**Background**
A maker of building toys wants a drumming robot kit for schools and homes. Children build it by hand, program it, take it apart and reuse the pieces in models of their own. It has two arms and two drums.

**Goals**
- The arms beat in turn, reaching at least 150 beats a minute together. The blows must be heard.
- The tempo follows the light falling on the robot, in at least three steps.
- The head carries a forward-looking distance sensor for other programs.
- It runs 6 hours on a charge from a 3.7 V rechargeable supply, at an average draw of 2.5 W or less, and charges from 5 V USB-C.
- A blocked arm must do no damage.

**Constraints**
- Size with leads plugged in: at most 140 mm wide, 240 mm deep and 220 mm high. Mass: at most 600 g.
- Pieces fit the maker's building system: 7 mm holes on a 10 mm grid, cross axles 6.8 mm over arms 2.4 mm thick, and module 1 gears.
- The controller is a BBC micro:bit V2, 51.6 x 42 x 11.65 mm, with a 40-way card edge at 1.27 mm pitch. It must come out for use elsewhere.
- Children build without glue or bought tools. Bare hands must not open the battery space.
- Use is indoors, on a desk.
- Volume is 20,000 kits a year. This is a middle-priced toy, and cost matters.
- The maker is an injection moulder. The slides in its moulds run square to each other, and its moulds normally hold 0.1 mm; finer tuning costs extra.

## Design

**What the brief sets**

Two arms beating once a turn need 75 rpm for 150 beats a minute. I aim for 100 rpm, or 200 beats. Six hours at 2.5 W take 15 Wh. The worst load is a blocked arm with the motor stalled.

**Design decisions**

1. **One motor, two opposed cranks.** A motor for each arm would need a second gearbox and position sensing to keep the beats in turn. Two cranks half a turn apart on one axle alternate by themselves. Each crank pin has a throw of 10 mm and moves a 40 mm link. The arm has seven holes and pivots in the third, 20 mm from the link and 40 mm from the hand.

2. **An upright gearmotor.** Its body is 59.6 mm long. Laid across, it would stick out of the 50 mm wide torso, toward the cranks. Upright, it fits between the torso frames, whose inner faces are 30 mm apart, and through the open middle of the base. A 20-tooth bevelled pinion drives a 40-tooth gear on the crank axle.

3. **100:1 reduction.** A size 130 motor runs at 13,000 rpm unloaded. The kit's largest single step is 20:60, and three of those give only 27:1, with 62 mm gears that don't fit the torso. Three planetary stages in 42-tooth rings give 4.5 x 3.33 x 3.33 = 50, and the bevel pair doubles it.
 - At 100 rpm the motor has 2.5 x (1 - 10,000/13,000) = 0.58 mN m left. At 55% efficiency that is 0.58 x 100 x 0.55 = 32 N mm at the crank. I estimate 14 N mm for one arm, to be tested.
 - Stalled, the crank gets 2.5 x 100 x 0.55 = 140 N mm, or 14 N at a pin, square to the crank. Near the ends of the stroke the link can push harder.
 - Without losses, the output carrier's three pins see 125 / (3 x 7.5) = 5.6 N each. At the root of a 2 mm pin that is 5.6 x 1.7 / 0.785 = 12 MPa, against about 40 MPa at yield for moist PA6. Uneven sharing, the notch at the root and the jolt of a sudden stop are still to be worked out.

4. **A shoulder that lifts.** If the drum sat where the hand's stroke ends, the hand would arrive at no speed and make no sound. The drum therefore stands higher, and the hand lands in mid-stroke. Free of the drum it would swing 73 degrees in about half a turn, averaging roughly 51 mm / 0.3 s = 170 mm/s.
 - With a fixed shoulder the hand's 11 mm radius gear would reach 124.7 - 40 sin 42.4° - 11 = 87 mm, 8 mm below the drum's rim at 94.8 mm and 5 mm below its dished face. The drive would jam.
 - The pivot journal is a lens, 3.4 mm high in a 7 mm hole, so the arm can rise 3.6 mm, play included. The shoulder is 20 mm along the 60 mm from link pin to hand, so it needs a third of the hand's 8 mm or a little more. I estimate 2.9 mm, to be tested.
 - On the grid, shoulder and crank would be 50 mm apart, and 10 + 50 = 40 + 20: arm and link could fold through a straight line. The arm hangs 0.3 mm low, which cuts the distance to 49.8 mm.

5. **Crank axle.** It is a 70 mm acetal cross axle, running directly in the frames' holes. At stall it bends by 14 N x 16 mm = 224 N mm outside the frame, which gives 224 x 3.4 / 68 = 11 MPa. Twist adds 140 x 2.4 / 52 = 6.5 MPa of shear. Together they make 16 MPa; acetal yields at about 60. A collar stops the right crank. A 0.9 mm washer stops the left one; without it, snapping on a link could push the crank pin 0.65 mm into the frame.

6. **Drums from kit gears.** A 60-tooth gear is the drum's head, on a wheel with a ribbed belt. At 60 mm centres the two heads mesh, which is as close as they can stand. That sets the width at 122 mm. The arms, at 30.2 mm from the middle, line up with the drums at 30 mm.

7. **Frame.** One 50 x 100 mm frame serves three times, as the base and both torso sides. Hollow pegs, 0.02 mm over their holes, join most pieces. Barbed pins help hold the head, neck, control box and drum stand, which get pulled. Pins everywhere would add loose pieces to nearly every joint.

8. **Power and control.** 15 Wh at 3.7 V is 4.1 Ah, more than one 18650 cell holds, so two work in parallel.
 - They lie with the electronics in a 70 x 90 x 40 mm box behind the base. It stands on the desk, so the torso doesn't carry the cells' 92 g.
 - The micro:bit's LED matrix doubles as the light sensor and saves a part. It faces backwards, so the light must come from behind; whether that will do must be asked of the maker.
 - The motor draws 1.3 A stalled. Its resettable fuse holds 0.5 A and trips by 1 A; the motor has its own thermal protector.
 - A latch locks the battery lid. A kit axle pushed into the lid frees it.

9. **Head and leads.** Two 16 mm ultrasonic transducers, 26 mm apart, form the eyes. Crimped stops inside the head and motor take a pull on the leads. The motor lead runs through a clip on the right frame; the head lead goes down the left side.

**Making it**

- *ABS, injection moulded:* frames, rods, wheels and shells. Slides form the cross holes. The arch rod's slanting hole is drilled in a jig, because square slides can't form it.
- *Acetal, injection moulded:* axles, pins, kit gears and planets, which slide or spring.
- *PA6, injection moulded:* ring gears, sun and carriers, which run against the acetal planets.
- *TPE, injection moulded:* belts.
- *Phosphor bronze, stamped and nickel plated:* cell contacts.
- *FR4 boards:* carrier and sensor.
- *Bought:* motor, cells, micro:bit, transducers, sockets, plugs, pin header, switch, cord stops and screws.

**Putting it together**

1. The factory fills the gearmotor from its open end and closes it with two screws. It also builds the head and control box.
2. Fit axle and pinion to the gearmotor, clamp it between the torso frames, and press these into the base.
3. Lower in the bevel gear with its spacer tube, push the crank axle through, then fit washer and cranks.
4. Add legs, beam and drums, then posts, arches and head.
5. Snap on arms, hands and links.
6. Fit cells and micro:bit in the control box, pin on its brackets, press these onto the base, clip the motor lead and plug in both leads.

For service, the hood snaps off to free the micro:bit. To change the cells, pull the control box off the base, free the battery lid with an axle from the robot and slide it out.

**Check against the brief**

| Target | Verdict |
|---|---|
| 140 x 240 x 220 mm | Met: 122 x about 210 x 195 mm, with leads |
| 600 g | Met by estimate: about 500 g, to be weighed |
| 150 beats a minute, heard | 200 by calculation; torque and sound to be tested |
| Three tempos by light | 67, 120 and 200 beats planned; light from behind to be agreed with the maker, thresholds to be tested |
| Distance sensor | Fitted, range to be tested; drumming doesn't use it |
| 3.7 V, 2.5 W | Voltage met. Motor 0.74 W, an assumed 0.33 W for the sensor and card 0.1 W make about 1.2 W before losses; to be measured |
| 6 hours | To be tested; needs cells of at least 2.1 Ah each |
| USB-C charging | Met, but slow: 4.1 Ah at 0.28 A takes about 15 hours, with the switch off |
| Blocked arm | Nominal stresses in axle and gear pins stay below yield at a steady stall in mid-stroke; uneven sharing, notches, sudden stops and the ends of the stroke to be worked out, then tested with the fuse trip |
| Building system, removable micro:bit | Met: 7 mm holes at 10 mm, axles 6.8 over 2.4 mm, module 1; the card unplugs |
| Hand building, closed battery space | No bought tools, and the lid needs a kit axle; push-in forces and grip after reuse to be tested with children |
| 20,000 a year, middle price | Suits moulding; 43 moulded designs, not costed; moulds and parts must be priced |

**Trade-offs still open**

- The pegs' fit needs moulds tuned to 0.01 mm instead of 0.1 mm, at a cost to be settled with the maker.
- While the shoulder is raised, the linkage loses its margin against folding. With dry, sticky pins at full speed an arm might be thrown over centre. Even at rest the margin is only 60 - 59.8 = 0.2 mm, which pin play can use up. The sag must be recalculated with all play, or a stop for the arm added.
- Play in the plain bearings makes the 1.8 mm deep bevel mesh shallower. Find the depth left at stall, and set the gears closer if they can skip.
- A child who forgets the washer will find the left crank rubbing; the building guide must check for it.

design.py (build123d, millimetres) builds the pieces and their assembly, and ends with product, the parts list, where each made piece names the folder of its shop programs. Its other words: bodies: what moves as one, the first standing still; joins: how the copies of a body hold; joints: a tree, each at 0 in the pose drawn; stops: copies that meet at the end of a range; loops: pins that close a linkage; couples: gears, screws, belts and cables; cables: drawn only; order: each copy with the way it comes from, and how far; show: about six seconds of the product at work; yearly: how many are made in a year; spec: the ratings, loads, sizes and flows of such a product; drives: what moves each axis; tools: tool points with their payload. Part 1 of 3:

FILE: design.py
"""Drumming robot, built from a snap-together kit: one gearmotor turns two cranks, which rock two arms onto two drums."""

import math
from functools import cache

from build123d import *


# The building system
PITCH = 10  # from hole to hole, and the section of every rod
HALF = PITCH / 2
BORE = 7  # in the middle of a hole
MOUTH, MOUTH_DEPTH = 7.9, 1  # the step at each end of a hole, for the pins' collars and barbs
TUBE, RING = 9.4, 9.9  # outside of the wall round a hole, and round its mouth
SKIN = 1.1
DRAFT, CORE_DRAFT = 0.6, 1  # of walls, and of holes, pegs and pockets
PLAY, END_PLAY = 0.2, 0.1  # running clearances
TIGHT = 0.02  # of pegs and fixed pins, which hold by friction and come apart by hand: their moulds are tuned to 0.01, not the usual 0.1
PINCH, PINCH_L, SLIP = 0.08, 1.5, 0.02  # the fingers of a slit hub pinch an axle at their tips; the rest of the bore only drives it
HUB_D, FINGER = 9, 4.2
LEAD_IN = 0.3
PEG, PEG_HOLLOW = 4.5, 4.6
CORE_OUT, CORE_OUT_DEPTH = (3.4, 1.9), 4  # the triangles between the holes
POCKET_DEPTH = 2.9
POCKET_FLOOR = HALF - POCKET_DEPTH
FRAME_CELLS, FRAME_SOCKET = (10, 5), 7.5
ARCH_R, ARCH_HOLE_ANGLE, ARCH_SOCKET, ARCH_SOLID, RADIAL_MOUTH = 20, 15, 5.2, 7, (8, 3.5)
BARB, BARB_AT, PIN_END = 7.75, (9.05, 9.35, 9.45), 9.95  # a barb bites 0.3; its foot, and the ends of its crest
PIN_COLLAR, PIN_BORE, PIN_HOLLOW, PIN_SLOT = (7.6, 1.7), 4.8, 5, (2, 8.2)
SHORT_PIN = 4.9  # a pin's half without barbs
LIFT = 3.4  # an arm can rise so far on its pivot, whose journal is lens-shaped: the hand strikes at speed, and the crank runs on
SAG = 0.3  # at rest it hangs so far below the post's hole, and arm and link never stand in line
PIVOT_SLOT, PIVOT_KEY = 2.2, (2, 4.7)  # the key keeps the lens upright
PIVOT_BARB = 4.2, 1.6, 2
CROSS, CROSS_ARM = 6.8, 2.4  # section of the axles
COLLAR_D, COLLAR_T, FLANGE_D = 7.6, 1.8, 12  # hubs are pushed home against the axles' collars
CLIP_SEAT, CLIP_REACH = 8, 13.5

# The kit's gears, module 1: bevelled face at z = 0
PINION_TEETH, CRANK_TEETH, DRUM_TEETH = 20, 40, 60
PINION_T, CRANK_T, DRUM_T, RIM_T = 7, 9.2, 9.5, 7.2
PINION_RIM, PINION_HEEL, PINION_RECESS = 6.2, 0.7, 14
THROW = PITCH
DRUM_HOLES, DRUM_DISH, DRUM_WEB = 20, 23.5, 2.8

# Drums
WHEEL_R, WHEEL_WALL, WHEEL_HUB_D, WHEEL_HUB = 21.8, 1.4, 11, (14.1, 10.9)  # the hub reaches so far below and above the middle
WHEEL_SEAT = 2.8  # below the middle, for the axle's collar
BELT_W, BELT_T, BELT_RIBS, BELT_RIB_R, BELT_WINDOW = 20, 1.5, 20, 27.8, (3, 5)
CONNECTOR_D, CONNECTOR_H, CONNECTOR_RING = 25, 5.6, 13.6

# Where things stand
TORSO_X, TORSO_Y, TORSO_Z = 20, 55, 60
POST_YS, POST_Z = (35, 75), 125
ARCH_Z = POST_Z + 1.5 * PITCH
LEG_X, DRUM_X, DRUM_Y, BEAM_Z = 10, 30, -5, 55
WHEEL_Z = BEAM_Z + HALF + PLAY + WHEEL_HUB[0]
DRUM_TOP = WHEEL_Z + WHEEL_HUB[1] + END_PLAY + DRUM_T  # pushed home on the wheel's hub, with room for the mark of its gate
DRUM_AXLE_Z = 69.5
CRANK_Y, CRANK_Z = 75, 95
CRANK_ANGLE = 169  # of the right crank pin, from +y toward +z
LINK, ROCKER, REACH = 4 * PITCH, 2 * PITCH, 4 * PITCH
ARM_X = TORSO_X + PITCH + PLAY
LINK_X = ARM_X + PITCH + PLAY
MOTOR_Z, PINION_Z, BEVEL_X = 60, 76.6, 5.6  # the bevel teeth mesh 1.8 deep
SPACER = TORSO_X - HALF + BEVEL_X
WASHER_D, WASHER_T = 10, ARM_X - TORSO_X - CRANK_T - END_PLAY  # between the frame and the left crank's hub, with room for the mark of its gate
BOX_Y = 130  # the seam of the control box
CLIP_Z = 25

# Gearmotor
MOTOR_R, MOTOR_BORE, MOTOR_FLAT, MOTOR_PAD = 14.7, 13, 14.95, 9
MOTOR_SEAM, MOTOR_BACK, MOTOR_END = 40, 54, 59.6
MOTOR_SIDE_PEGS, MOTOR_SCREW, CAP_LUG = (-15, -35), 11, 2
MODULE, RING_TEETH = 0.5, 42
FAST_SUN, SLOW_SUN = 12, 18
FAST_PLANET, SLOW_PLANET = (RING_TEETH - FAST_SUN) // 2, (RING_TEETH - SLOW_SUN) // 2
FAST_RATIO, SLOW_RATIO = 1 + RING_TEETH / FAST_SUN, 1 + RING_TEETH / SLOW_SUN  # 4.5 x 3.33 x 3.33 = 50
PLANET_W, CARRIER_T, CARRIER_D, PLANET_PIN, OUTPUT_D = 3, 1.3, 19.2, 2, 10
STAGE = PLANET_W + CARRIER_T + 2 * PLAY
RING_D, RING_KEY, RING_TOP = 25.1, (3, 13.5), -7.2
PLATE_T, TOOTH_LEAD = 1.6, 0.5
MOTOR_AXLE = 27
MOTOR_AXLE_Z = MOTOR_Z + RING_TOP + MOTOR_AXLE / 2
CAN_D, CAN_FLATS, CAN_L, CAN_BOSS, CAN_TABS, SHAFT_D, SHAFT_L = 20.1, 15.1, 25, 6.1, 6.6, 2, 9  # a size 130 motor
CAN_Z = RING_TOP - 3 * STAGE - PLATE_T
SCREW_D, SCREW_L, PILOT, BOSS = 2.2, 9.5, 1.7, 5  # tapping screws, with 2.6 diameters of full thread in each boss

# Shells: seam at z = 0, white half toward +z
WALL, GREY_WALL = 1.6, 1.3
RIM_WALL, RIM_DEPTH = 0.95, 6  # a grey shell's rim is thinned, to spring over the hooks
HOOK_W, HOOK_T, HOOK_CATCH, HOOK_L, HOOK_BARB = 4, 0.95, 2.1, 3.6, 0.35
PCB_T = 1.6
LEAD, CORD_STOP = 2.8, (5, 1.6)

HEAD, HEAD_R, HEAD_FRONT, HEAD_BACK = (50, 30), 4.5, 11, 10
NOSE, NOSE_TOP = (45, 19.6), 14.8
EYE_X, EYE_D, EYE_H, EYE_PINS = 13, 16, 12, 10
HEAD_HOOK_X, HEAD_LEAD_Y = 18, -6
SENSOR_BOARD, SENSOR_Z, EYE_PLAY = (44, 23), 3, 0.6
SENSOR_POSTS, SENSOR_PIN = (39, 14), 1.8  # two of the four posts have a pin that locates the board

BOX, BOX_R, BOX_HALF = (70, 90), 5, 20
BAY, BAY_FLOOR, RAIL_X = (50, 70), (1, 2.4), 30
SIDE_HOLES = [(y, -15) for y in (-30, -20, -10, 10, 20, 30)] + [(y, -5) for y in (-30, -10, 10, 30)]
TOP_HOLES = [(x, z) for x in (-20, 20) for z in (-15, -5)]
FRONT_HOLES, BROW_HOLES, SIDE_DEPTH, WEB = (-40, 0, 40), (-10, 10), 8.5, (-10, -8.5)
SIDE_FLATS = -15, 15  # where the walls of two side holes run together
SIDE_HOOKS, END_HOOKS = (-38, -18, 18, 38), (-28, 28)
LUGS, LUG = (-27, -9, 9, 27), (1.8, 6, 1.4)  # what the lid's runners slide under
LID_LEAD = 0.55, 2  # the wedges on lugs, runners and the lid's edge: rise and length
LID_HOLES, LID_SPINE, LID_LATCH_Y, LID_RECESS = (-30, -20, -10, 0, 10, 20), -14.3, -40, (7.5, 3)
LATCH_W, LATCH_T, LATCH_Z, LATCH_ROOT, LATCH_BITE = 5, 2.2, -13.9, -19, 1  # the tongue between the cells that locks the lid
CRADLE_Y = 18
CELL_X, CELL_Z, CELL_D, CELL_L = 12, -8.3, 18.4, 65  # 18650 cells
HOOD_Z, HOOD_KNEE, HOOD_PINS, HOOD_PIN = 6.5, 8.7, [(x, y) for x in (-29.5, 29.5) for y in (12, 32)], 3
HOOD_HOOK, HOOD_BARB, HOOD_RAMP = (34.25, 24.5), 0.45, 0.35
NOTCH, SCREEN = (21.6, 12.5), (24, 22)
BUTTON_X, BUTTON_Y, BUTTON_D, BUTTON_CAP = 20.5, 22.5, 8.6, (7.8, 0.4)
BUTTON_ARM, BUTTON_T = 10, 1.1
PORTS = [(-22.5, -19.5), (-7.5, -19.5), (7.5, -19.5), (22.5, -19.5), (-22.5, -35)]  # motors A and B, two spare, sensor
PORT_HOLE, PORT_NOSE, PORT_PINS = (8, 6.8), (7, 5.6), 2
HEADER_AT, HEADER_WAYS, HEADER_PITCH, HEADER_WINDOW = (0, -34.5), 7, 2.54, (20, 9)
POWER_AT, POWER_D, POWER_TRAVEL, SWITCH_PINS = (22.5, -35), 8, 1.5, (2, 5)
USB_X, USB_Y, USB = 34.6, -26, (6.8, 8.9, 3.2)  # USB-C receptacle: its mouth; deep, wide, high
LAMP_Y, LAMP_Z, LAMP_D, RESET_SLITS = -14, 3.2, 2.6, (-13.3, -6.5)
BOARD_Z, BOARD_HALF, BOARD_YS, BOARD_TONGUE, BOARD_TAB = 4.6, 31.9, (-42.4, 8, 37.5), 20, 33.4
BOARD_SCREWS, PILOT_END = [(-29, -39.5), (29, -39.5), (0, -8), (0, 27)], -4
CARD, CARD_BUTTON, CARD_SOCKET = (51.6, 42), 4.55, 5.5  # BBC micro:bit V2, 11.65 thick over its buttons and battery socket
CARD_Y, CARD_Z = 1, 12.4
CARD_RESTS = [(-23.5, 19.5), (23.5, 19.5)]  # back the card while its buttons are pressed
CONTACT_T, CONTACT_W, CONTACT_R, CONTACT_Y = 0.3, 4.4, 1, 34.6
CONTACT_LEGS, CONTACT_ANGLES, CONTACT_TAIL, CONTACT_HOLE = (5.6, 7.7, 3.6), (18, 45), (1.6, 3), 1.8
CONTACT_PRELOAD = 3.5  # degrees that a leaf stands further out without its cell: it presses with 3 N
CELL_BUTTON = 6.6, 1.2  # on its plus end, which points down
CELL_RIB, CELL_PLAY = 1.4, 0.25  # ribs beside the leaves stop a cell before a leaf yields, and leave no room for one that is turned round

X, Y, Z = Vector(1, 0, 0), Vector(0, 1, 0), Vector(0, 0, 1)
SIDES = (1, -1)
SLOPE = math.tan(math.radians(DRAFT))
ON_FLOOR = Align.CENTER, Align.CENTER, Align.MIN
HANGING = Align.CENTER, Align.CENTER, Align.MAX


# Features that many pieces share


def facing(point, way, x_dir=None):
    """A place whose z points along way."""
    return Plane(point, x_dir=x_dir, z_dir=way).location


def downward(z):
    """A sketch plane at z that extrudes toward -z, with x kept and y reversed."""
    return Plane((0, 0, z), x_dir=X, z_dir=-Z)


def cells(count):
    return [(k - (count - 1) / 2) * PITCH for k in range(count)]


def turned(*outline):
    """A solid of revolution about z, from its (r, z) outline."""
    with BuildPart() as body:
        with BuildSketch(Plane.XZ):
            Polygon(*outline, align=None)
        revolve(axis=Axis.Z)
    return body.part


def drafted(x0, x1, y0, y1, z0, z1, radius=0, draft=DRAFT):
    """A block that has these sides at z0 and narrows by the draft toward z1."""
    with BuildPart() as block:
        with BuildSketch(Plane(((x0 + x1) / 2, (y0 + y1) / 2, z0), x_dir=X, z_dir=Z * (z1 - z0))):
            if radius:
                RectangleRounded(abs(x1 - x0), abs(y1 - y0), radius)
            else:
                Rectangle(abs(x1 - x0), abs(y1 - y0))
        extrude(amount=abs(z1 - z0), taper=draft)
    return block.part


def post(diameter, z0, z1, draft=DRAFT):
    """A round boss that narrows by the draft from z0 toward z1."""
    return turned((0, z0), (diameter / 2, z0), (diameter / 2 - abs(z1 - z0) * math.tan(math.radians(draft)), z1), (0, z1))


def lead_in(diameter, z, way, size=LEAD_IN):
    """The chamfer at the mouth z of a hole that runs this way along z."""
    return turned((0, z), (diameter / 2 + size, z), (diameter / 2 - size, z + 2 * way * size), (0, z + 2 * way * size))


def both_ways(half):
    """A shape above z = 0 together with its mirror image below."""
    return [half, half.mirror(Plane.XY)]


def bar(outline):
    """A rod's body: widest on the parting plane z = 0, drafted toward both faces."""
    with BuildPart() as body:
        extrude(outline, amount=HALF, taper=DRAFT)
        mirror(about=Plane.XY)
    return body.part


def bore(depth):
    """The radius of a building hole, so far below its face."""
    return BORE / 2 + (HALF - depth) * math.tan(math.radians(CORE_DRAFT if depth < HALF else DRAFT))


def grip(depth, tight=TIGHT):
    """The radius of a peg that is tight there."""
    return bore(depth) + tight / 2


HOLE_MOUTH = [(MOUTH / 2 + 0.05, 1), (MOUTH / 2 - 0.05, -MOUTH_DEPTH), (bore(MOUTH_DEPTH), -MOUTH_DEPTH)]  # (r, z), with the face at z = 0


@cache
def socket(depth):
    """A blind building hole that goes so deep below z = 0."""
    knee = [(BORE / 2, -HALF)] if depth > HALF + 1 else []
    return turned((0, 1), *HOLE_MOUTH, *knee, (bore(depth), -depth), (0, -depth))


@cache
def through_hole(far_mouth=True):
    """A building hole along z through a rod, with a mouth at each end or only at the top."""
    near = [(r, z + HALF) for r, z in HOLE_MOUTH]
    far = [(r, -z) for r, z in near[::-1]] if far_mouth else [(bore(-1), -HALF - 1)]
    return turned((0, HALF + 1), *near, (BORE / 2, 0), *far, (0, -HALF - 1))


@cache
def peg(root=0.3, tight=TIGHT):
    """A hollow peg that stands on z = 0 and reaches root into its piece."""
    nose, inner = PEG - 0.5, PEG_HOLLOW / 2
    return turned((0, -root), (grip(-root, tight), -root), (grip(nose, tight), nose), (grip(nose) - 0.25, PEG), (inner, PEG), (inner - 0.1, 0.3), (0, 0.3))


@cache
def core_out(corner=False):
    """The triangular pockets, one from each face, between two holes and a rod's +y wall; a corner takes half of one."""
    wide, high = CORE_OUT
    wall = HALF - SKIN
    points = [(wall, wall), (wall - 1.4, wall), (wall, wall - 1.4)] if corner else [(wide / 2, wall), (-wide / 2, wall), (0, wall - high)]
    with BuildPart() as pocket:
        with BuildSketch(downward(HALF)):
            Polygon(*[(x, -y) for x, y in reversed(points)], align=None)
        extrude(amount=POCKET_DEPTH if corner else CORE_OUT_DEPTH, taper=CORE_DRAFT)
    return Compound(both_ways(pocket.part))


def cross(over=CROSS + PLAY, arm=CROSS_ARM + SLIP):
    """The section of a cross bore."""
    with BuildSketch() as section:
        Rectangle(over, arm)
        Rectangle(arm, over)
    return section.sketch


def crossed_plates(*outline):
    """Two plates that cross on z, from the (half thickness, z) outline of each."""
    with BuildPart() as plates:
        for plane in (Plane.XZ, Plane.YZ):
            with BuildSketch(plane):
                Polygon(*outline, *[(-half, z) for half, z in outline[::-1]], align=None)
            extrude(amount=HALF, both=True)
    return plates.part


def cross_bore(length, fingers=0, draft=DRAFT / 2):
    """A bore for an axle, up from z = 0, which grips only at that end. Its slits part the hub there into four fingers so long; without them it is a blind socket."""
    pad, slip, reach = (CROSS_ARM - (PINCH if fingers else TIGHT)) / 2, (CROSS_ARM + SLIP) / 2, (CROSS + PLAY) / 2
    grow, mouth = (length - PINCH_L) * math.tan(math.radians(draft)), length - LEAD_IN
    tips = [(pad + LEAD_IN, 0), (pad, LEAD_IN)] if fingers else [(pad, 0)]
    slits = [(HALF, 0), (HALF, fingers), (reach, fingers)] if fingers else [(reach, 0)]
    with BuildPart() as hole:
        add(crossed_plates(*tips, (pad, PINCH_L), (slip, PINCH_L + 0.5), (slip + grow, mouth), (slip + grow + LEAD_IN, length)))
        add(turned((0, 0), *slits, (reach + grow, length), (0, length)), mode=Mode.INTERSECT)
    return hole.part


def tube(length, diameter=TUBE):
    """The wall round a cross hole that lies along y."""
    with BuildPart() as wall:
        Cylinder(diameter / 2, length, rotation=(90, 0, 0))
    return wall.part


def gear_outline(teeth, module, backlash, addendum, dedendum):
    """Involute teeth of 20 degrees, each flank one arc, with a tooth on +x."""
    pitch, pressure = module * teeth / 2, math.radians(20)
    base = pitch * math.cos(pressure)
    radii = pitch - dedendum * module, pitch, pitch + addendum * module

    def half_angle(r):
        roll = math.acos(min(base / r, 1))
        return math.degrees((math.pi * module / 2 - backlash) / (2 * pitch) + math.tan(pressure) - pressure - math.tan(roll) + roll)

    edges = []
    for k in range(teeth):
        at = 360 * k / teeth
        rising, falling = [polar(r, at - half_angle(r)) for r in radii], [polar(r, at + half_angle(r)) for r in radii[::-1]]
        following = polar(radii[0], at + 360 / teeth - half_angle(radii[0]))
        edges += [Edge.make_three_point_arc(*rising), Edge.make_line(rising[-1], falling[0]), Edge.make_three_point_arc(*falling), Edge.make_line(falling[-1], following)]
    return Face(Wire(edges))


# Frames and rods


def make_frame():
    xs, ys = cells(FRAME_CELLS[0]), cells(FRAME_CELLS[1])
    end, side = xs[-1] + HALF, ys[-1] + HALF
    holes = [(x, y) for x in xs[1:] for y in (ys[0], ys[-1])] + [(x, y) for x in (xs[0], xs[-1]) for y in ys[1:-1]]
    between = [Location((x + HALF, y), turn) for x in xs[:-1] for y in (ys[0], ys[-1]) for turn in (0, 180)]
    across = [Location((x, y + HALF), turn) for x, row in ((xs[0], ys[1:-2]), (xs[-1], ys[:-1])) for y in row for turn in (90, 270)]
    corners = [(xs[-1], ys[-1], 0), (xs[-1], ys[0], -90), (xs[0], ys[-2], 0), (xs[0], ys[-2], 90), (xs[0], ys[1], 180), (xs[0], ys[1], -90)]
    with BuildPart() as frame:
        with BuildSketch() as outline:
            Rectangle(2 * end, 2 * side)
        add(bar(outline.sketch))
        inset = PITCH - HALF * SLOPE
        add(both_ways(drafted(inset - end, end - inset, inset - side, side - inset, HALF, 0)), mode=Mode.SUBTRACT)
        with Locations(*holes):
            add(through_hole(), mode=Mode.SUBTRACT)
        for row in (between, across):
            with Locations(*row):
                add(core_out(), mode=Mode.SUBTRACT)
        with Locations(*[Location((x, y), turn) for x, y, turn in corners]):
            add(core_out(corner=True), mode=Mode.SUBTRACT)
        with Locations(*[facing((-end, y, 0), -X) for y in (ys[0], ys[-1])]):
            add(socket(FRAME_SOCKET), mode=Mode.SUBTRACT)
        with Locations(*[facing((end, y, 0), X) for y in (ys[0], ys[-1])]):
            add(peg())
    return frame.part


def rod(count, rounded):
    """A straight rod with a row of holes along z."""
    xs = cells(count)
    with BuildPart() as body:
        with BuildSketch() as outline:
            if rounded:
                SlotOverall(count * PITCH, PITCH)
            else:
                Rectangle(count * PITCH, PITCH)
        add(bar(outline.sketch))
        with Locations(*[(x, 0) for x in xs]):
            add(through_hole(), mode=Mode.SUBTRACT)
        with Locations(*[Location((x + HALF, 0), turn) for x in xs[:-1] for turn in (0, 180)]):
            add(core_out(), mode=Mode.SUBTRACT)
        if not rounded:
            with Locations(*[Location((xs[-1], 0), turn) for turn in (0, -90)], *[Location((xs[0], 0), turn) for turn in (90, 180)]):
                add(core_out(corner=True), mode=Mode.SUBTRACT)
    return body.part


def make_beam():
    return rod(11, rounded=False)


def make_link():
    return rod(5, rounded=False)


def make_arm():
    return rod(7, rounded=True)


def make_bracket():
    return rod(3, rounded=True)


def cross_pocket(x0, x1, rings):
    """The pockets in both faces of a dual rod, from x0 to x1, round the walls of its upright holes and over a cross hole's at x = 0."""
    with BuildPart() as pocket:
        add(drafted(x0, x1, SKIN - HALF, HALF - SKIN, HALF, POCKET_FLOOR, draft=CORE_DRAFT))
        with Locations(*[(x, 0) for x in rings]):
            add(post(RING + 0.1, POCKET_FLOOR, HALF, CORE_DRAFT), mode=Mode.SUBTRACT)
        add(tube(PITCH, TUBE - PLAY), mode=Mode.SUBTRACT)
    return Compound(both_ways(pocket.part))


def make_leg():
    xs = cells(5)
    with BuildPart() as leg:
        with BuildSketch() as outline:
            Rectangle(5 * PITCH, PITCH)
        add(bar(outline.sketch))
        with Locations(*[(x, 0) for x in xs[1::2]]):
            add(cross_pocket(-PITCH + 3, PITCH - 3, (-PITCH, PITCH)), mode=Mode.SUBTRACT)
        with Locations(*[(x, 0) for x in xs[::2]]):
            add(through_hole(), mode=Mode.SUBTRACT)
        with Locations(*[facing((x, 0, 0), Y) for x in xs[1::2]]):
            add(through_hole(), mode=Mode.SUBTRACT)
        with Locations(*[Location((xs[-1], 0), turn) for turn in (0, -90)], *[Location((xs[0], 0), turn) for turn in (90, 180)]):
            add(core_out(corner=True), mode=Mode.SUBTRACT)
        with Locations(facing((xs[-1] + HALF, 0, 0), X)):
            add(peg())
    return leg.part


def make_post():
    """A dual rod of three cells: socket, cross hole, upright hole and peg."""
    end, floor = 1.5 * PITCH, PITCH - MOUTH_DEPTH
    with BuildPart() as socket_pocket:
        add(drafted(SKIN - end, floor - end - SKIN, SKIN - HALF, HALF - SKIN, HALF, HALF - 1.7, draft=CORE_DRAFT))
        Cylinder(BORE / 2 + SKIN, 2 * end, rotation=(0, 90, 0), mode=Mode.SUBTRACT)
    with BuildPart() as body:
        with BuildSketch() as outline:
            Rectangle(2 * end, PITCH)
        add(bar(outline.sketch))
        add(both_ways(socket_pocket.part), mode=Mode.SUBTRACT)
        add(cross_pocket(floor - end, PITCH - 3, (PITCH,)), mode=Mode.SUBTRACT)
        add(both_ways(drafted(floor - end, floor - end + 1.25, SKIN - HALF, HALF - SKIN, HALF, 0, draft=CORE_DRAFT)), mode=Mode.SUBTRACT)  # room for a pin's barbs
        with Locations((PITCH, 0)):
            add(through_hole(), mode=Mode.SUBTRACT)
        with Locations(facing((0, 0, 0), Y)):
            add(through_hole(), mode=Mode.SUBTRACT)
        with Locations((0, -HALF, 0)):  # a notch for the pivot pin's key
            Box(PIVOT_KEY[1] + PLAY, MOUTH_DEPTH, PIVOT_KEY[0] + PLAY, align=(Align.MIN, Align.MIN, Align.CENTER), mode=Mode.SUBTRACT)
        with Locations(facing((-end, 0, 0), -X)):
            add(socket(floor + 0.5), mode=Mode.SUBTRACT)
        with Locations(facing((end, 0, 0), X)):
            add(peg())
    return body.part


def make_curved_rod(drilled=True):
    """A quarter ring about the origin, with its peg on +x and its socket on +y."""
    hole, radial = polar(ARCH_R, ARCH_HOLE_ANGLE), facing((*polar(ARCH_R, 45), 0), X + Y)
    with BuildPart() as pocket:
        inner, outer = ARCH_R - HALF + SKIN, ARCH_R + HALF - SKIN
        add(turned((inner, HALF), (inner + 0.1, POCKET_FLOOR), (outer - 0.1, POCKET_FLOOR), (outer, HALF)))
        add(drafted(ARCH_SOLID, 2 * ARCH_R, hole[1] + 2, 2 * ARCH_R, HALF, POCKET_FLOOR, draft=CORE_DRAFT), mode=Mode.INTERSECT)
        with Locations(hole):
            add(post(RING + 0.1, POCKET_FLOOR, HALF, CORE_DRAFT), mode=Mode.SUBTRACT)
        with Locations(radial):
            Cylinder(RADIAL_MOUTH[0] / 2 + 0.8, 2 * PITCH, mode=Mode.SUBTRACT)
    with BuildPart() as body:
        with BuildSketch() as outline:
            Circle(ARCH_R + HALF)
            Circle(ARCH_R - HALF, mode=Mode.SUBTRACT)
            Rectangle(2 * ARCH_R, 2 * ARCH_R, align=Align.MIN, mode=Mode.INTERSECT)
        add(bar(outline.sketch))
        add(both_ways(pocket.part), mode=Mode.SUBTRACT)
        with Locations(hole):
            add(through_hole(), mode=Mode.SUBTRACT)
        if drilled:  # the mould's slides run square to each other, so this hole is drilled
            with Locations(radial * Pos(0, 0, HALF)):
                mouth, deep = RADIAL_MOUTH[0] / 2, RADIAL_MOUTH[1]
                add(turned((0, 1), (mouth, 1), (mouth, -deep), (BORE / 2, -deep - 0.3), (BORE / 2, -PITCH - 1), (0, -PITCH - 1)), mode=Mode.SUBTRACT)
        with Locations(facing((0, ARCH_R, 0), -X)):
            add(socket(ARCH_SOCKET), mode=Mode.SUBTRACT)
        with Locations(facing((ARCH_R, 0, 0), -Y)):
            add(peg())
    return body.part


def make_peg_rod():
    """Turns the corner between the base and the legs: two upright holes, two pegs and a cross hole."""
    with BuildPart() as body:
        with BuildSketch() as outline:
            SlotOverall(3 * PITCH, PITCH)
        add(bar(outline.sketch))
        with Locations(*[facing((x, -HALF, 0), -Y) for x in (-LEG_X, LEG_X)]):
            add(peg(root=2))
        add(cross_pocket(-PITCH + 3, PITCH - 3, (-PITCH, PITCH)), mode=Mode.SUBTRACT)
        with Locations((-PITCH, 0), (PITCH, 0), facing((0, 0, 0), Y)):
            add(through_hole(), mode=Mode.SUBTRACT)
    return body.part


def make_cable_clip():
    jaw = [(0, HALF), (-CLIP_SEAT, 4), (-CLIP_REACH + 0.8, 3.9), (-CLIP_REACH, 2.2), (-CLIP_SEAT - 2, 1), (-CLIP_SEAT + 2, 1), (-3, 1)]
    with BuildPart() as clip:
        with BuildSketch() as outline:
            Circle(HALF)
            Polygon(*jaw, align=None)
            mirror(about=Plane.XZ)
            with Locations((-CLIP_SEAT, 0)):
                Circle(LEAD / 2 + PLAY, mode=Mode.SUBTRACT)
        add(bar(outline.sketch))
        with Locations((0, 0, HALF)):
            add(socket(PITCH - 1.5), mode=Mode.SUBTRACT)
        with Locations(facing((0, 0, -HALF), -Z)):  # the lead tugs at this peg, so it is slit and springs
            add(peg(tight=PINCH))
            Box(PITCH, PIN_SLOT[0], PEG, align=ON_FLOOR, mode=Mode.SUBTRACT)
    return clip.part


# Pins and axles: along x, in the parting plane of their moulds


def running(depth):
    """The radius of a pin that turns in its hole."""
    return (BORE - PLAY) / 2


def half_pin(outline, inner):
    """A tube from the middle of its collar toward +x, with this (x, r) outline beyond the collar."""
    collar, edge = PIN_COLLAR[0] / 2, PIN_COLLAR[1] / 2
    with BuildPart() as half:
        with BuildSketch():
            Polygon((0, PIN_BORE / 2), (outline[-1][0], inner), *outline[::-1], (edge, collar), (0, collar), align=None)
        revolve(axis=Axis.X)
    return half.part


def short_half(radius):
    edge, nose = PIN_COLLAR[1] / 2, SHORT_PIN - 0.5
    return half_pin([(edge, radius(edge)), (nose, radius(nose)), (SHORT_PIN, radius(nose) - 0.25)], PIN_BORE / 2 + 0.05)


def barbed_half(radius):
    """Two fingers, each with a crescent barb: squeezed together, they pass the hole. The ramps are 42 degrees going in and 58 coming out."""
    edge, (foot, back, front), tip = PIN_COLLAR[1] / 2, BARB_AT, BARB / 2
    waist = [] if radius is running else [(HALF, radius(HALF))]
    with BuildPart() as half:
        add(half_pin([(edge, radius(edge)), *waist, (foot, running(foot)), (back, tip), (front, tip), (PIN_END, tip - 0.45)], PIN_HOLLOW / 2))
        with BuildSketch(Plane.YZ.offset(foot)):
            Circle(HALF)
            SlotOverall(BARB + 0.1, BORE - 0.1, mode=Mode.SUBTRACT)
        extrude(amount=PIN_END - foot, mode=Mode.SUBTRACT)
        with Locations((PIN_END, 0, 0)):
            Box(2 * PIN_SLOT[1], PIN_SLOT[0], PITCH, mode=Mode.SUBTRACT)
    return half.part


def whole_pin(behind, ahead):
    with BuildPart() as pin:
        add(behind.mirror(Plane.YZ))
        add(ahead)
    return pin.part


def make_joint_pin():
    return whole_pin(barbed_half(running), barbed_half(running))


def make_connector_pin():
    return whole_pin(barbed_half(grip), barbed_half(grip))


def make_anchor_pin():
    return whole_pin(short_half(grip), short_half(grip))


LENS_Z = LIFT / 2 - SAG


def make_pivot_pin():
    """Snaps into a post toward -x. The arm snaps over two fingers, hangs on their upper arc and can rise until it meets the lower one."""
    (reach, high, nose), foot, r = PIVOT_BARB, PITCH + PLAY + END_PLAY, running(0)
    with BuildSketch(Plane.YZ) as lens:
        with Locations((0, -SAG)):
            Circle(r)
        with Locations((0, LIFT - SAG)):
            Circle(r, mode=Mode.INTERSECT)
    with BuildPart() as pin:
        add(barbed_half(grip).mirror(Plane.YZ))
        with BuildSketch(Plane.YZ):
            Circle(PIN_COLLAR[0] / 2)
            Rectangle(*PIVOT_KEY, align=(Align.CENTER, Align.MAX))
        extrude(amount=-MOUTH_DEPTH)
        extrude(lens.sketch, amount=foot + nose)
        with BuildSketch(Plane.XY.offset(LENS_Z)):
            Polygon((foot, 0), (foot + nose, 0), (foot + nose, reach - 1.3), (foot + 0.3, reach), (foot, reach), align=None)
            mirror(about=Plane.XZ)
        extrude(amount=high / 2, both=True)
        with Locations((0.8, 0, LENS_Z)):
            Box(2 * PITCH, PIVOT_SLOT, PITCH, align=(Align.MIN, Align.CENTER, Align.CENTER), mode=Mode.SUBTRACT)
    return pin.part


def axle(length, *collars):
    """collars: each has a face at x that looks this way along the axle, and a diameter."""
    end, tip, arm = length / 2, CROSS / 2, CROSS_ARM / 2
    with BuildPart() as shaft:
        with Locations(facing((0, 0, 0), X, Y)):
            add(crossed_plates((arm - LEAD_IN, -end), (arm, 0.6 - end), (arm, end - 0.6), (arm - LEAD_IN, end)))
            add(turned((0, -end), (tip - 0.6, -end), (tip, 0.6 - end), (tip, end - 0.6), (tip - 0.6, end), (0, end)), mode=Mode.INTERSECT)
        for x, way, diameter in collars:
            with Locations(facing((x, 0, 0), X * way, Y)):
                Cylinder(diameter / 2, COLLAR_T, align=HANGING)
    return shaft.part


def make_hand_axle():
    """Its collars pass through the arm, and keep the pinions 0.2 off it."""
    return axle(30, *[(side * (HALF + PLAY), side, CROSS) for side in SIDES])


def make_drum_axle():
    """Its collars stop the wheel above the beam and the round connector below."""
    return axle(58, (WHEEL_Z - WHEEL_SEAT - DRUM_AXLE_Z, 1, CROSS), (BEAM_Z - HALF - PLAY - DRUM_AXLE_Z, -1, CROSS))


def make_crank_axle():
    return axle(70, (ARM_X + HALF - CRANK_T, 1, COLLAR_D))


def make_motor_axle():
    """Its flange runs on the gearmotor's face: it holds the pinion up in mesh, and the axle upright."""
    return axle(MOTOR_AXLE, (PINION_Z - PINION_T - MOTOR_AXLE_Z, 1, COLLAR_D), (MOTOR_Z + END_PLAY - MOTOR_AXLE_Z, -1, FLANGE_D))


def make_spacer_tube():
    """Backs the bevel gear while the crank axle is pushed through, and so sets its place."""
    end, lean = SPACER / 2, SPACER / 2 * SLOPE
    inside = [(BORE / 2 + lean + LEAD_IN, end), (BORE / 2 + lean, end - LEAD_IN)]
    return turned((TUBE / 2, 0), (TUBE / 2 - lean, end), *inside, (BORE / 2, 0), *[(r, -z) for r, z in inside[::-1]], (TUBE / 2 - lean, -end))


def make_washer():
    """Stops the left crank, where the axle has no collar, and so keeps its pin clear of the frame."""
    with BuildPart() as washer:
        with BuildSketch():
            Circle(WASHER_D / 2)
            Circle(BORE / 2, mode=Mode.SUBTRACT)
        extrude(amount=WASHER_T)
    return washer.part


# The kit's gears


def gear_blank(thick, tips):
    """A disc whose edge is bevelled toward z = 0 along the (r, z) points tips."""
    with BuildPart() as blank:
        with BuildSketch(Plane.XZ):
            with BuildLine():
                Polyline(tips[0], (0, 0), (0, -thick), (tips[-1][0], -thick), tips[-1])
                ThreePointArc(*tips) if len(tips) == 3 else Line(*tips)
            make_face()
        revolve(axis=Axis.Z)
    return blank.part


def tooth_gaps(teeth, root_knee, root_end, gap, flare=1):
    """Spur gaps that run out into bevel gaps, whose floor rises from root_knee below the face to the radius root_end on it."""
    root = teeth / 2 - 1.25
    start, way = Vector(root, 0, -root_knee), Vector(root_end - root, 0, root_knee).normalized()
    with BuildPart() as spur:
        with BuildSketch():
            Circle(teeth / 2 + 2)
            add(gear_outline(teeth, 1, 0.15, 1, 1.25), mode=Mode.SUBTRACT)
        extrude(amount=-PITCH)
    with BuildPart() as groove:
        with BuildSketch(Plane(start - way * 2, x_dir=Y, z_dir=-way)):
            Polygon((-gap / 2, 0), (gap / 2, 0), (gap / 2 + flare, 2.6), (-gap / 2 - flare, 2.6), align=None)
        extrude(amount=-2.5 - math.hypot(root - root_end, root_knee))
    return spur.part, [Rot(0, 0, (k + 0.5) * 360 / teeth) * groove.part for k in range(teeth)]


def make_pinion():
    tip, web = PINION_TEETH / 2 + 1.2, FINGER - PINION_T
    with BuildPart() as gear:
        add(gear_blank(PINION_RIM, [(7.2, 0), (9.6, -1.1), (tip, -3)]))
        add(turned((tip, PINION_HEEL - PINION_RIM), (tip, -PINION_RIM), (tip - 1.4, -PINION_RIM)), mode=Mode.SUBTRACT)
        add([post(10.6, 0, -1.2), post(PINION_RECESS, -PINION_RIM, web)], mode=Mode.SUBTRACT)
        add(post(HUB_D, web, -PINION_T))
        with Locations((0, 0, -PINION_T)):
            add(cross_bore(PINION_T - 1.2, FINGER), mode=Mode.SUBTRACT)
        for gaps in tooth_gaps(PINION_TEETH, 3.6, 6.2, 1.3, flare=0.75):
            add(gaps, mode=Mode.SUBTRACT)
    return gear.part


CRANK_GEAR_HOLES = [polar(THROW, turn) for turn in (0, 90, 180, 270)]
DRUM_TOP_HOLES = [polar(DRUM_HOLES, turn) for turn in (45, 135, 225, 315)]


def make_crank_gear():
    """As a crank, it is pushed home against the axle's collar or the washer."""
    front, back = -3.5, FINGER - CRANK_T
    with BuildPart() as gear:
        add(gear_blank(RIM_T, [(17, 0), (21.2, -3.2)]))
        add([post(29.2, 0, front), post(34, -RIM_T, back)], mode=Mode.SUBTRACT)
        add([post(11, front, -PLAY), post(HUB_D, back, -CRANK_T)])
        with Locations(*CRANK_GEAR_HOLES):
            add([post(RING, front, 0), post(HUB_D, back, MOUTH_DEPTH - PITCH)])
        with Locations(*[(*at, -HALF) for at in CRANK_GEAR_HOLES]):
            add(through_hole(far_mouth=False), mode=Mode.SUBTRACT)
        with Locations(Location((0, 0, -CRANK_T), 45)):
            add(cross_bore(CRANK_T - PLAY, FINGER), mode=Mode.SUBTRACT)
        for gaps in tooth_gaps(CRANK_TEETH, 4.1, 15.8, 1.3):
            add(gaps, mode=Mode.SUBTRACT)
    return gear.part


def make_drum_top():
    spline, web, boss = (0, DRUM_HOLES), (-DRUM_WEB, -DRUM_WEB - 1.5), FINGER - DRUM_T
    with BuildPart() as gear:
        add(gear_blank(RIM_T, [(27, 0), (31.2, -2.3)]))
        add([post(2 * DRUM_DISH, 0, web[0]), post(54.4, -RIM_T, web[1])], mode=Mode.SUBTRACT)
        with Locations((0.5 - DRUM_DISH, 0)):  # a scallop in the rim, over the string hole
            add(post(5, 0, web[0]), mode=Mode.SUBTRACT)
        with Locations(*DRUM_TOP_HOLES, spline):
            add([post(TUBE, web[0], 0), post(TUBE, web[1], -RIM_T)])
        add([post(13.6, web[1], boss), post(HUB_D, boss, -DRUM_T)])
        with Locations(*[(*at, -HALF) for at in DRUM_TOP_HOLES]):
            add(through_hole(far_mouth=False), mode=Mode.SUBTRACT)
        with Locations(spline):
            add(post(MOUTH - PLAY, 0, -MOUTH_DEPTH), mode=Mode.SUBTRACT)
        with BuildSketch():
            with Locations(spline):
                add(cross())
                add(cross(arm=1.6), rotation=45)
            with Locations((1 - DRUM_DISH, 0)):  # string hole
                Circle(1.75)
        extrude(amount=-RIM_T, mode=Mode.SUBTRACT)
        with Locations((0, 0, -DRUM_T)):
            add(cross_bore(DRUM_T - DRUM_WEB, FINGER), mode=Mode.SUBTRACT)
        with BuildSketch(downward(web[0])):  # cores out the bore's corners
            Circle(5.5)
            add(cross(2 * PITCH, CROSS_ARM + 2), mode=Mode.SUBTRACT)
        extrude(amount=1.3, mode=Mode.SUBTRACT)
        for gaps in tooth_gaps(DRUM_TEETH, 2.9, 25.4, 1):
            add(gaps, mode=Mode.SUBTRACT)
    return gear.part


# Drums


def make_wheel():
    """Lugs on its middle enter the belt's windows. Its inside is."""
    rim, inner, lean, web = BELT_W / 2, WHEEL_R - WHEEL_WALL, BELT_W / 2 * SLOPE, 0.8
    with BuildPart() as wheel:
        add(turned((0, web), (inner, web), (inner + lean, rim), (WHEEL_R - lean, rim), (WHEEL_R, 0), (WHEEL_R - lean, -rim), (inner + lean, -rim), (inner, -web), (0, -web)))
        add([post(TUBE, 0, WHEEL_HUB[1]), post(WHEEL_HUB_D, 0, -WHEEL_HUB[0], CORE_DRAFT)])
        with PolarLocations(0, 4):
            add(both_ways(drafted(4, inner + 0.6, -0.7, 0.7, 0, WHEEL_HUB[1] - FINGER - 0.5)))
        with PolarLocations(WHEEL_R, BELT_RIBS):
            add(both_ways(drafted(-0.6, 0.7, PLAY - BELT_WINDOW[0] / 2, BELT_WINDOW[0] / 2 - PLAY, 0, BELT_WINDOW[1] / 2 - PLAY)))
        add(post(BORE + 1.2, -WHEEL_HUB[0], -WHEEL_SEAT, CORE_DRAFT), mode=Mode.SUBTRACT)
        with Locations(downward(WHEEL_HUB[1]).location):
            add(cross_bore(WHEEL_HUB[1] + WHEEL_SEAT, FINGER, DRAFT), mode=Mode.SUBTRACT)
    return wheel.part


def make_belt():
    band, edge = WHEEL_R + BELT_T, BELT_W / 2
    with BuildPart() as rib:
        with BuildSketch(Plane.XZ):
            with BuildLine():
                Polyline((BELT_RIB_R - 1, edge - 2), (band, edge), (band - 1, edge), (band - 1, -edge), (band, -edge), (BELT_RIB_R - 1, 2 - edge))
                ThreePointArc((BELT_RIB_R - 1, 2 - edge), (BELT_RIB_R, 0), (BELT_RIB_R - 1, edge - 2))
            make_face()
        extrude(amount=2, both=True)
        with BuildSketch():
            Polygon((band - 1, -1.5), (BELT_RIB_R + 0.1, -0.5), (BELT_RIB_R + 0.1, 0.5), (band - 1, 1.5), align=None)
        extrude(amount=edge, both=True, mode=Mode.INTERSECT)
    with BuildPart() as belt:
        Cylinder(band, BELT_W)
        Cylinder(WHEEL_R, BELT_W, mode=Mode.SUBTRACT)
        with PolarLocations(0, BELT_RIBS):
            add(rib.part)
        with PolarLocations(WHEEL_R, BELT_RIBS, 180 / BELT_RIBS):
            Box(2 * BELT_T + 1, *BELT_WINDOW, mode=Mode.SUBTRACT)
    return belt.part


def make_round_connector():
    """A shallow cup that caps a drum's axle under the beam. A ring guards the fingers of its hub."""
    with BuildPart() as cup:
        add(post(CONNECTOR_D, 0, -CONNECTOR_H))
        add(post(CONNECTOR_D - 2 * WALL, 0, -FINGER), mode=Mode.SUBTRACT)
        add(post(CONNECTOR_RING, -FINGER, 0))
        add(post(CONNECTOR_RING - 2 * SKIN, 0, -FINGER), mode=Mode.SUBTRACT)
        add(post(HUB_D, -FINGER, 0))
        with Locations(downward(0).location):
            add(cross_bore(CONNECTOR_H, FINGER, DRAFT), mode=Mode.SUBTRACT)
    return cup.part


# Gearmotor

MOTOR_SCREWS = [(MOTOR_SCREW, MOTOR_SCREW), (-MOTOR_SCREW, -MOTOR_SCREW)]


def motor_body(z):
    """The gearmotor's outside, from its seam to z: a barrel with four flats."""
    with BuildPart() as body:
        add(post(2 * MOTOR_R, -MOTOR_SEAM, z))
        with PolarLocations(0, 2, angular_range=180):
            add(drafted(-MOTOR_FLAT, MOTOR_FLAT, -MOTOR_PAD / 2, MOTOR_PAD / 2, -MOTOR_SEAM, z))
    return body.part


def make_motor_housing():
    with BuildPart() as housing:
        add(motor_body(0))
        with Locations(*MOTOR_SCREWS):
            add(post(BOSS + 0.6, -MOTOR_SEAM, SCREW_L - MOTOR_SEAM))
        with Locations(*[facing((side * (1.5 * PITCH - 0.3), 0, z), X * side) for side in SIDES for z in MOTOR_SIDE_PEGS]):
            add(peg(root=1.5))
        with PolarLocations(PITCH, 4):
            add(peg())
        add(post(2 * MOTOR_BORE, -MOTOR_SEAM, -WALL), mode=Mode.SUBTRACT)
        key = RING_KEY[0] / 2 + 0.4, RING_KEY[1] + 0.45
        add(drafted(-key[0], key[0], -key[1], key[1], -MOTOR_SEAM, RING_TOP), mode=Mode.SUBTRACT)  # keys the rings, and stops them
        add(post(OUTPUT_D + 3.4, -WALL, RING_TOP + END_PLAY, CORE_DRAFT))  # the output's bearing
        add(post(OUTPUT_D + 0.35, RING_TOP, 0), mode=Mode.SUBTRACT)
        add([lead_in(OUTPUT_D + 0.35, RING_TOP + END_PLAY, 1), lead_in(2 * MOTOR_BORE, -MOTOR_SEAM, 1)], mode=Mode.SUBTRACT)
        with Locations(*[(*at, -MOTOR_SEAM) for at in MOTOR_SCREWS]):
            Cylinder(PILOT / 2, SCREW_L - CAP_LUG + 0.8, align=ON_FLOOR, mode=Mode.SUBTRACT)
    return housing.part


def make_motor_cap():
    lip, floor = MOTOR_BORE - 0.1, WALL - MOTOR_BACK
    with BuildPart() as cap:
        add(motor_body(3 - MOTOR_BACK))
        add(turned((0, 3 - MOTOR_BACK), (MOTOR_R - 0.3, 3 - MOTOR_BACK), (MOTOR_R - 3, -MOTOR_BACK), (0, -MOTOR_BACK)))
        add(post(2 * lip, -MOTOR_SEAM, 1.5 - MOTOR_SEAM))
        with PolarLocations(PITCH, 4):
            add(post(RING + 0.05, 3 - MOTOR_BACK, -MOTOR_END))
        with Locations(*MOTOR_SCREWS):
            add(post(BOSS + 0.6, -MOTOR_SEAM, -MOTOR_SEAM - CAP_LUG))
        add(post(2 * lip - 2, 1.5 - MOTOR_SEAM, floor), mode=Mode.SUBTRACT)
        add(post(CAN_BOSS + 3, floor, CAN_Z - CAN_L))  # bears on the motor's end cap
        add(post(CAN_BOSS + 0.3, CAN_Z - CAN_L, floor), mode=Mode.SUBTRACT)
        with Locations(*[facing((*polar(PITCH, turn), -MOTOR_END), -Z) for turn in (0, 90, 180, 270)]):
            add(socket(MOTOR_END - MOTOR_BACK), mode=Mode.SUBTRACT)
        with Locations(*MOTOR_SCREWS):
            add(post(SCREW_D + 0.3, -MOTOR_SEAM, -MOTOR_SEAM - CAP_LUG), mode=Mode.SUBTRACT)
            add(post(BOSS, -MOTOR_BACK, -MOTOR_SEAM - CAP_LUG), mode=Mode.SUBTRACT)
        add(drafted(-LEAD / 2 - 0.1, LEAD / 2 + 0.1, -MOTOR_FLAT - 1, -PITCH, 1.5 - MOTOR_SEAM, -MOTOR_SEAM - LEAD - 0.1), mode=Mode.SUBTRACT)  # the lead's way out
    return cap.part


def keyed_disc(z0, z1):
    with BuildPart() as disc:
        add(post(RING_D, z0, z1))
        add(drafted(-RING_KEY[0] / 2, RING_KEY[0] / 2, -RING_KEY[1], RING_KEY[1], z0, z1))
        chamfer(disc.faces().sort_by(Axis.Z)[-1].edges(), LEAD_IN)
    return disc.part


def fine_teeth(teeth):
    return gear_outline(teeth, MODULE, 0.08, 0.8, 1.15)


def tooth_ends(teeth, z, way):
    """What is taken off the teeth at their face z, which looks this way, so that they slide into mesh."""
    pitch = MODULE * teeth / 2
    return turned((pitch - MODULE, z), (pitch + MODULE, z), (pitch + MODULE, z - way * TOOTH_LEAD))


def make_ring_gear():
    """One to a stage, with a tooth on +x."""
    with BuildPart() as ring:
        add(keyed_disc(-STAGE, 0))
        extrude(Rot(0, 0, 180 / RING_TEETH) * gear_outline(RING_TEETH, MODULE, -0.1, 1.15, 0.65), amount=-STAGE, mode=Mode.SUBTRACT)
        add(lead_in(MODULE * RING_TEETH, -STAGE, 1, TOOTH_LEAD), mode=Mode.SUBTRACT)
    return ring.part


def make_motor_plate():
    """Centres the motor by its boss, and holds it by its flats."""
    with BuildPart() as plate:
        add(keyed_disc(0, PLATE_T))
        with PolarLocations(0, 2):
            add(drafted(-HALF, HALF, CAN_FLATS / 2 + 0.05, CAN_FLATS / 2 + 1.45, 0, -7))
        Cylinder((CAN_BOSS + 0.1) / 2, PLATE_T, align=ON_FLOOR, mode=Mode.SUBTRACT)
    return plate.part


def orbit(sun):
    return MODULE * (RING_TEETH + sun) / 4


def carrier_plate(sun):
    """A plate below z = 0 with three pins for the planets that run round this sun."""
    tip, pin = -CARRIER_T - PLANET_W - PLAY, PLANET_PIN / 2
    with BuildPart() as plate:
        add(post(CARRIER_D, 0, -CARRIER_T))
        with PolarLocations(orbit(sun), 3):
            add(turned((0, -CARRIER_T), (pin, -CARRIER_T), (pin, tip + 0.3), (pin - 0.3, tip), (0, tip)))
    return plate.part


def sun_carrier(sun):
    """A carrier with the next stage's sun on its back."""
    with BuildPart() as carrier:
        add(carrier_plate(sun))
        extrude(fine_teeth(SLOW_SUN), amount=PLANET_W + PLAY)
        add(tooth_ends(SLOW_SUN, PLANET_W + PLAY, 1), mode=Mode.SUBTRACT)
        Cylinder((PLANET_PIN + PLAY) / 2, 2 * STAGE, mode=Mode.SUBTRACT)
        add(post(5, PLANET_W + PLAY, PLANET_W - 0.6), mode=Mode.SUBTRACT)
    return carrier.part


def make_first_carrier():
    return sun_carrier(FAST_SUN)


def make_second_carrier():
    return sun_carrier(SLOW_SUN)


def make_output_carrier():
    top, tip, pin = -RING_TOP - END_PLAY, -CARRIER_T - STAGE + PLAY, PLANET_PIN / 2
    with BuildPart() as carrier:
        add(carrier_plate(SLOW_SUN))
        add(turned((0, top), (OUTPUT_D / 2 - 0.4, top), (OUTPUT_D / 2, top - 0.4), (OUTPUT_D / 2, 0), (0, 0)))
        add(turned((0, -CARRIER_T), (pin, -CARRIER_T), (pin, tip + 0.3), (pin - 0.3, tip), (0, tip)))  # pilots the second carrier
        add(cross_bore(top), mode=Mode.SUBTRACT)
    return carrier.part


def fine_gear(teeth, bore):
    with BuildPart() as gear:
        extrude(fine_teeth(teeth), amount=PLANET_W)
        Cylinder(bore / 2, PLANET_W, align=ON_FLOOR, mode=Mode.SUBTRACT)
        for z, way in ((0, -1), (PLANET_W, 1)):  # alike at both faces, so it goes in either way up
            add([tooth_ends(teeth, z, way), lead_in(bore, z, -way)], mode=Mode.SUBTRACT)
    return gear.part


def make_sun_gear():
    return fine_gear(FAST_SUN, SHAFT_D - 0.06)


def make_first_planet():
    return fine_gear(FAST_PLANET, PLANET_PIN + PLAY)

def make_planet():
    return fine_gear(SLOW_PLANET, PLANET_PIN + PLAY)


def make_motor_can():
    with BuildPart() as can:
        with BuildSketch():
            Circle(CAN_D / 2)
            Rectangle(CAN_D + 1, CAN_FLATS, mode=Mode.INTERSECT)
        extrude(amount=-CAN_L)
        fillet(can.faces().sort_by(Axis.Z)[-1].edges(), 0.9)
        Cylinder(CAN_BOSS / 2, PLATE_T, align=ON_FLOOR)
        Cylinder(SHAFT_D / 2 + 0.02, 5.2, mode=Mode.SUBTRACT)
        with Locations((0, 0, -CAN_L)):
            Cylinder(CAN_BOSS / 2, 1.5, align=HANGING)
        with Locations((-CAN_TABS, 0, -CAN_L), (CAN_TABS, 0, -CAN_L)):
            Box(0.4, 2, 3, align=HANGING)
    return can.part


def make_motor_shaft():
    return turned((0, -2.5), (SHAFT_D / 2, -2.5), (SHAFT_D / 2, SHAFT_L - 0.2), (SHAFT_D / 2 - 0.2, SHAFT_L), (0, SHAFT_L))


def make_cord_stop():
    """Crimped on a lead, it takes a pull against the inside of a wall."""
    with BuildPart() as stop:
        Cylinder(CORD_STOP[0] / 2, CORD_STOP[1], align=ON_FLOOR)
        Cylinder(LEAD / 2, CORD_STOP[1], align=ON_FLOOR, mode=Mode.SUBTRACT)
    return stop.part


def make_screw():
    shank = SCREW_D / 2
    with BuildPart() as screw:
        add(turned((0, 1.8), (1.4, 1.8), (2.1, 1.1), (2.1, 0), (shank, 0), (shank, 1.8 - SCREW_L), (0.2, -SCREW_L), (0, -SCREW_L)))
        extrude(Pos(0, 0, 0.8) * cross(2.2, 0.5), amount=1, mode=Mode.SUBTRACT)
    return screw.part


# Features of the snap-together shells


def shell_body(size, radius, z):
    """A shell's outside, from the seam to z."""
    return drafted(-size[0] / 2, size[0] / 2, -size[1] / 2, size[1] / 2, 0, z, radius)


def shell_room(size, radius, wall, z):
    return shell_body((size[0] - 2 * wall, size[1] - 2 * wall), radius - wall, z)


def grey_room(size, radius, floor):
    """A grey shell's inside, with its thinned rim."""
    return [shell_room(size, radius, GREY_WALL, floor), shell_room(size, radius, RIM_WALL, -RIM_DEPTH)]


@cache
def hook(height, bite=HOOK_BARB, ramp=0):
    """A thin hook under a white shell's rim, on a pad so high; it shares the springing with both walls. With a ramp it lets go again. The outside of the wall is x = 0."""
    arm, barb, grow = -RIM_WALL - 0.05, bite - RIM_WALL, height * SLOPE
    with BuildPart() as catch:
        add(drafted(arm - HOOK_T - grow, barb + grow + 0.05, -HOOK_W / 2 - grow, HOOK_W / 2 + grow, height, -HOOK_L))
        with BuildSketch(Plane.XZ):
            Polygon((arm, 0), (arm, -HOOK_CATCH), (barb, -HOOK_CATCH - ramp), (barb, -HOOK_CATCH - ramp - 0.3), (arm - 0.1, -HOOK_L), (1, -HOOK_L), (1, 0), align=None)
        extrude(amount=HOOK_W, both=True, mode=Mode.SUBTRACT)
    return catch.part


@cache
def hook_window():
    """Its window in the grey shell."""
    with BuildPart() as window:
        with Locations((0, 0, 0.05 - HOOK_CATCH)):
            Box(2 * RIM_WALL + 0.2, HOOK_W + 0.4, HOOK_L - HOOK_CATCH + 0.2, align=HANGING)
    return window.part


@cache
def saddle(length, depth):
    """The wall round a side hole along y, carried down to the floor depth below its axis."""
    r = TUBE / 2
    with BuildPart() as wall:
        with BuildSketch(Plane.XZ):
            with BuildLine():
                ThreePointArc((-r, 0), (0, r), (r, 0))
                Polyline((r, 0), (r + depth * SLOPE, -depth), (-r - depth * SLOPE, -depth), (-r, 0))
            make_face()
        extrude(amount=length / 2, both=True)
        add(drafted(-PITCH, PITCH, -length / 2, length / 2, -depth, r), mode=Mode.INTERSECT)
    return wall.part


# Head

HEAD_HOOKS = [Location((x, side * HEAD[1] / 2), 90 * side) for x in (-HEAD_HOOK_X, HEAD_HOOK_X) for side in SIDES]
HEAD_HOLE_DEPTH, NECK_GRIP, SLEEVE_TOP = 5.5, 8.3, -7.2  # the lower holes are open behind, for a pin's barbs
EYES = [(-EYE_X, 0), (EYE_X, 0)]
SENSOR_PINS = [(side * SENSOR_POSTS[0] / 2, SENSOR_POSTS[1] / 2) for side in SIDES]  # both above the middle, so the board goes in one way only


def make_head_front():
    roof = HEAD_FRONT - WALL
    with BuildPart() as shell:
        add(shell_body(HEAD, HEAD_R, HEAD_FRONT))
        fillet(shell.faces().sort_by(Axis.Z)[-1].edges(), 1.2)
        with BuildSketch(Plane.XY.offset(HEAD_FRONT)):
            SlotOverall(*NOSE)
        extrude(amount=NOSE_TOP - HEAD_FRONT, taper=2)
        fillet(shell.faces().sort_by(Axis.Z)[-1].edges(), 0.9)
        add(shell_room(HEAD, HEAD_R, WALL, roof), mode=Mode.SUBTRACT)
        with BuildSketch(Plane.XY.offset(roof)):
            SlotOverall(2 * EYE_X + EYE_D + 1.8, EYE_D + 1.8)
        extrude(amount=NOSE_TOP - HEAD_FRONT - 0.4, taper=2, mode=Mode.SUBTRACT)
        with Locations(*EYES):
            add([post(EYE_D + EYE_PLAY, roof, NOSE_TOP), lead_in(EYE_D + EYE_PLAY, NOSE_TOP - WALL - 0.4, 1, 0.4)], mode=Mode.SUBTRACT)
        with Locations(*HEAD_HOOKS):
            add(hook(roof + 0.3))
        with PolarLocations(0, 2):  # ribs that hold the board down
            add(drafted(-0.6, 0.6, EYE_D / 2 + 1.5, HEAD[1] / 2 - 1, roof + 0.3, SENSOR_Z))
    return shell.part


def make_head_back():
    floor, side = WALL - HEAD_BACK, HEAD[1] / 2
    with BuildPart() as room:
        add(grey_room(HEAD, HEAD_R, floor))
        for s, length in zip(SIDES, (HEAD_HOLE_DEPTH + 1.3, NECK_GRIP)):
            with Locations(*[(x, s * (side - length / 2), -HALF) for x in (-PITCH, PITCH)]):
                add(saddle(length, HALF), mode=Mode.SUBTRACT)
        with Locations((-PITCH, 0), (PITCH, 0)):
            add(post(TUBE + PLAY, floor, HEAD_HOLE_DEPTH + 1.2 - HEAD_BACK, CORE_DRAFT), mode=Mode.SUBTRACT)
    with BuildPart() as shell:
        add(shell_body(HEAD, HEAD_R, -HEAD_BACK))
        fillet(shell.faces().sort_by(Axis.Z)[0].edges(), 0.6)
        add(room.part, mode=Mode.SUBTRACT)
        for s, depth in zip(SIDES, (HEAD_HOLE_DEPTH, PITCH - 0.5)):
            with Locations(*[facing((x, s * side, -HALF), Y * s) for x in (-PITCH, PITCH)]):
                add(socket(depth), mode=Mode.SUBTRACT)
        with Locations(*[facing((x, 0, -HEAD_BACK), -Z) for x in (-PITCH, PITCH)]):
            add(socket(HEAD_HOLE_DEPTH), mode=Mode.SUBTRACT)
        with Locations(*HEAD_HOOKS):
            add(hook_window(), mode=Mode.SUBTRACT)
        with GridLocations(*SENSOR_POSTS, 2, 2):  # posts under the board
            add(post(3.2, floor, SENSOR_Z - PCB_T))
        with Locations(*[(*at, SENSOR_Z - PCB_T) for at in SENSOR_PINS]):
            add(turned((0, 0), (SENSOR_PIN / 2, 0), (SENSOR_PIN / 2, PCB_T), (SENSOR_PIN / 2 - LEAD_IN, PCB_T + 0.8), (0, PCB_T + 0.8)))
        with Locations((0, HEAD_LEAD_Y)):  # a sleeve for the lead, on which its stop bears
            add(post(LEAD + 2.8, floor, SLEEVE_TOP))
            add(post(LEAD + 0.2, -HEAD_BACK, SLEEVE_TOP), mode=Mode.SUBTRACT)
    return shell.part


SENSOR_LEAD_PADS = [(x, -HEAD_LEAD_Y + 2) for x in (-3.75, -1.25, 1.25, 3.75)]
SENSOR_HOLES = [(x, -y) for x, y in SENSOR_PINS]


def make_sensor_board():
    """Its parts face the back of the head."""
    with BuildPart() as board:
        with BuildSketch():
            RectangleRounded(*SENSOR_BOARD, 2)
            with Locations(*[(x, side * EYE_PINS / 2) for x, _ in EYES for side in SIDES], *SENSOR_LEAD_PADS):
                Circle(0.55, mode=Mode.SUBTRACT)
            with Locations(*SENSOR_HOLES):
                Circle((SENSOR_PIN + PLAY) / 2, mode=Mode.SUBTRACT)
        extrude(amount=PCB_T)
    return board.part


def make_transducer():
    with BuildPart() as case:
        Cylinder(EYE_D / 2, EYE_H, align=ON_FLOOR)
        with Locations((0, 0, EYE_H)):
            Cylinder(EYE_D / 2 - 1.6, 6, align=HANGING, mode=Mode.SUBTRACT)
        with BuildSketch(Plane.XY.offset(EYE_H - 0.3)):
            for ring in (5, 3.2):
                Circle(ring + 0.2)
                Circle(ring - 0.2, mode=Mode.SUBTRACT)
            with PolarLocations(0, 3, 90, 180):
                Rectangle(EYE_D - 2, 0.5)
            Circle(1.6)
            Circle(1.2, mode=Mode.SUBTRACT)
        extrude(amount=-0.6)
        with GridLocations(0, EYE_PINS, 1, 2):
            Cylinder(0.45, PCB_T + 1, align=HANGING)
    return case.part


def make_transducer_cone():
    floor = EYE_H - 6
    return turned((0, floor), (6, floor), (6, floor + 2), (1, floor + 2), (4.6, floor + 4.2), (4.3, floor + 4.4), (0, floor + 2.6))


# Control box

BOX_HOOKS = [Location((side * BOX[0] / 2, y), 90 - 90 * side) for side in SIDES for y in SIDE_HOOKS] + [Location((x, side * BOX[1] / 2), 90 * side) for side in SIDES for x in END_HOOKS]
BOX_HOLES = [facing((side * BOX[0] / 2, y, z), X * side) for side in SIDES for y, z in SIDE_HOLES] + [facing((x, BOX[1] / 2, z), Y) for x, z in TOP_HOLES]
LID_UNDER = WALL - BOX_HALF
LUG_UNDER = LID_UNDER + PLAY + LUG[2]
LUG_Z = LUG_UNDER - LUG[2] / 2


def barb_slits():
    """Slits across the floors of the eight front holes, for the barbs of a connector pin."""
    reach = MOUTH / 2 + 0.1
    with BuildPart() as slits:
        with BuildSketch(Plane.XY.offset(PITCH - MOUTH_DEPTH - BOX_HALF)):
            for side in SIDES:
                for y in FRONT_HOLES:
                    with Locations((side * (RAIL_X + 1), y * 1.025)):
                        Rectangle(2 * reach + 2, 2 * reach + (2 if y else 0))
            with Locations(*[(x, FRONT_HOLES[-1] + 1) for x in BROW_HOLES]):
                Rectangle(2 * reach, 2 * reach + 2)
        extrude(amount=1.05)
    return slits.part
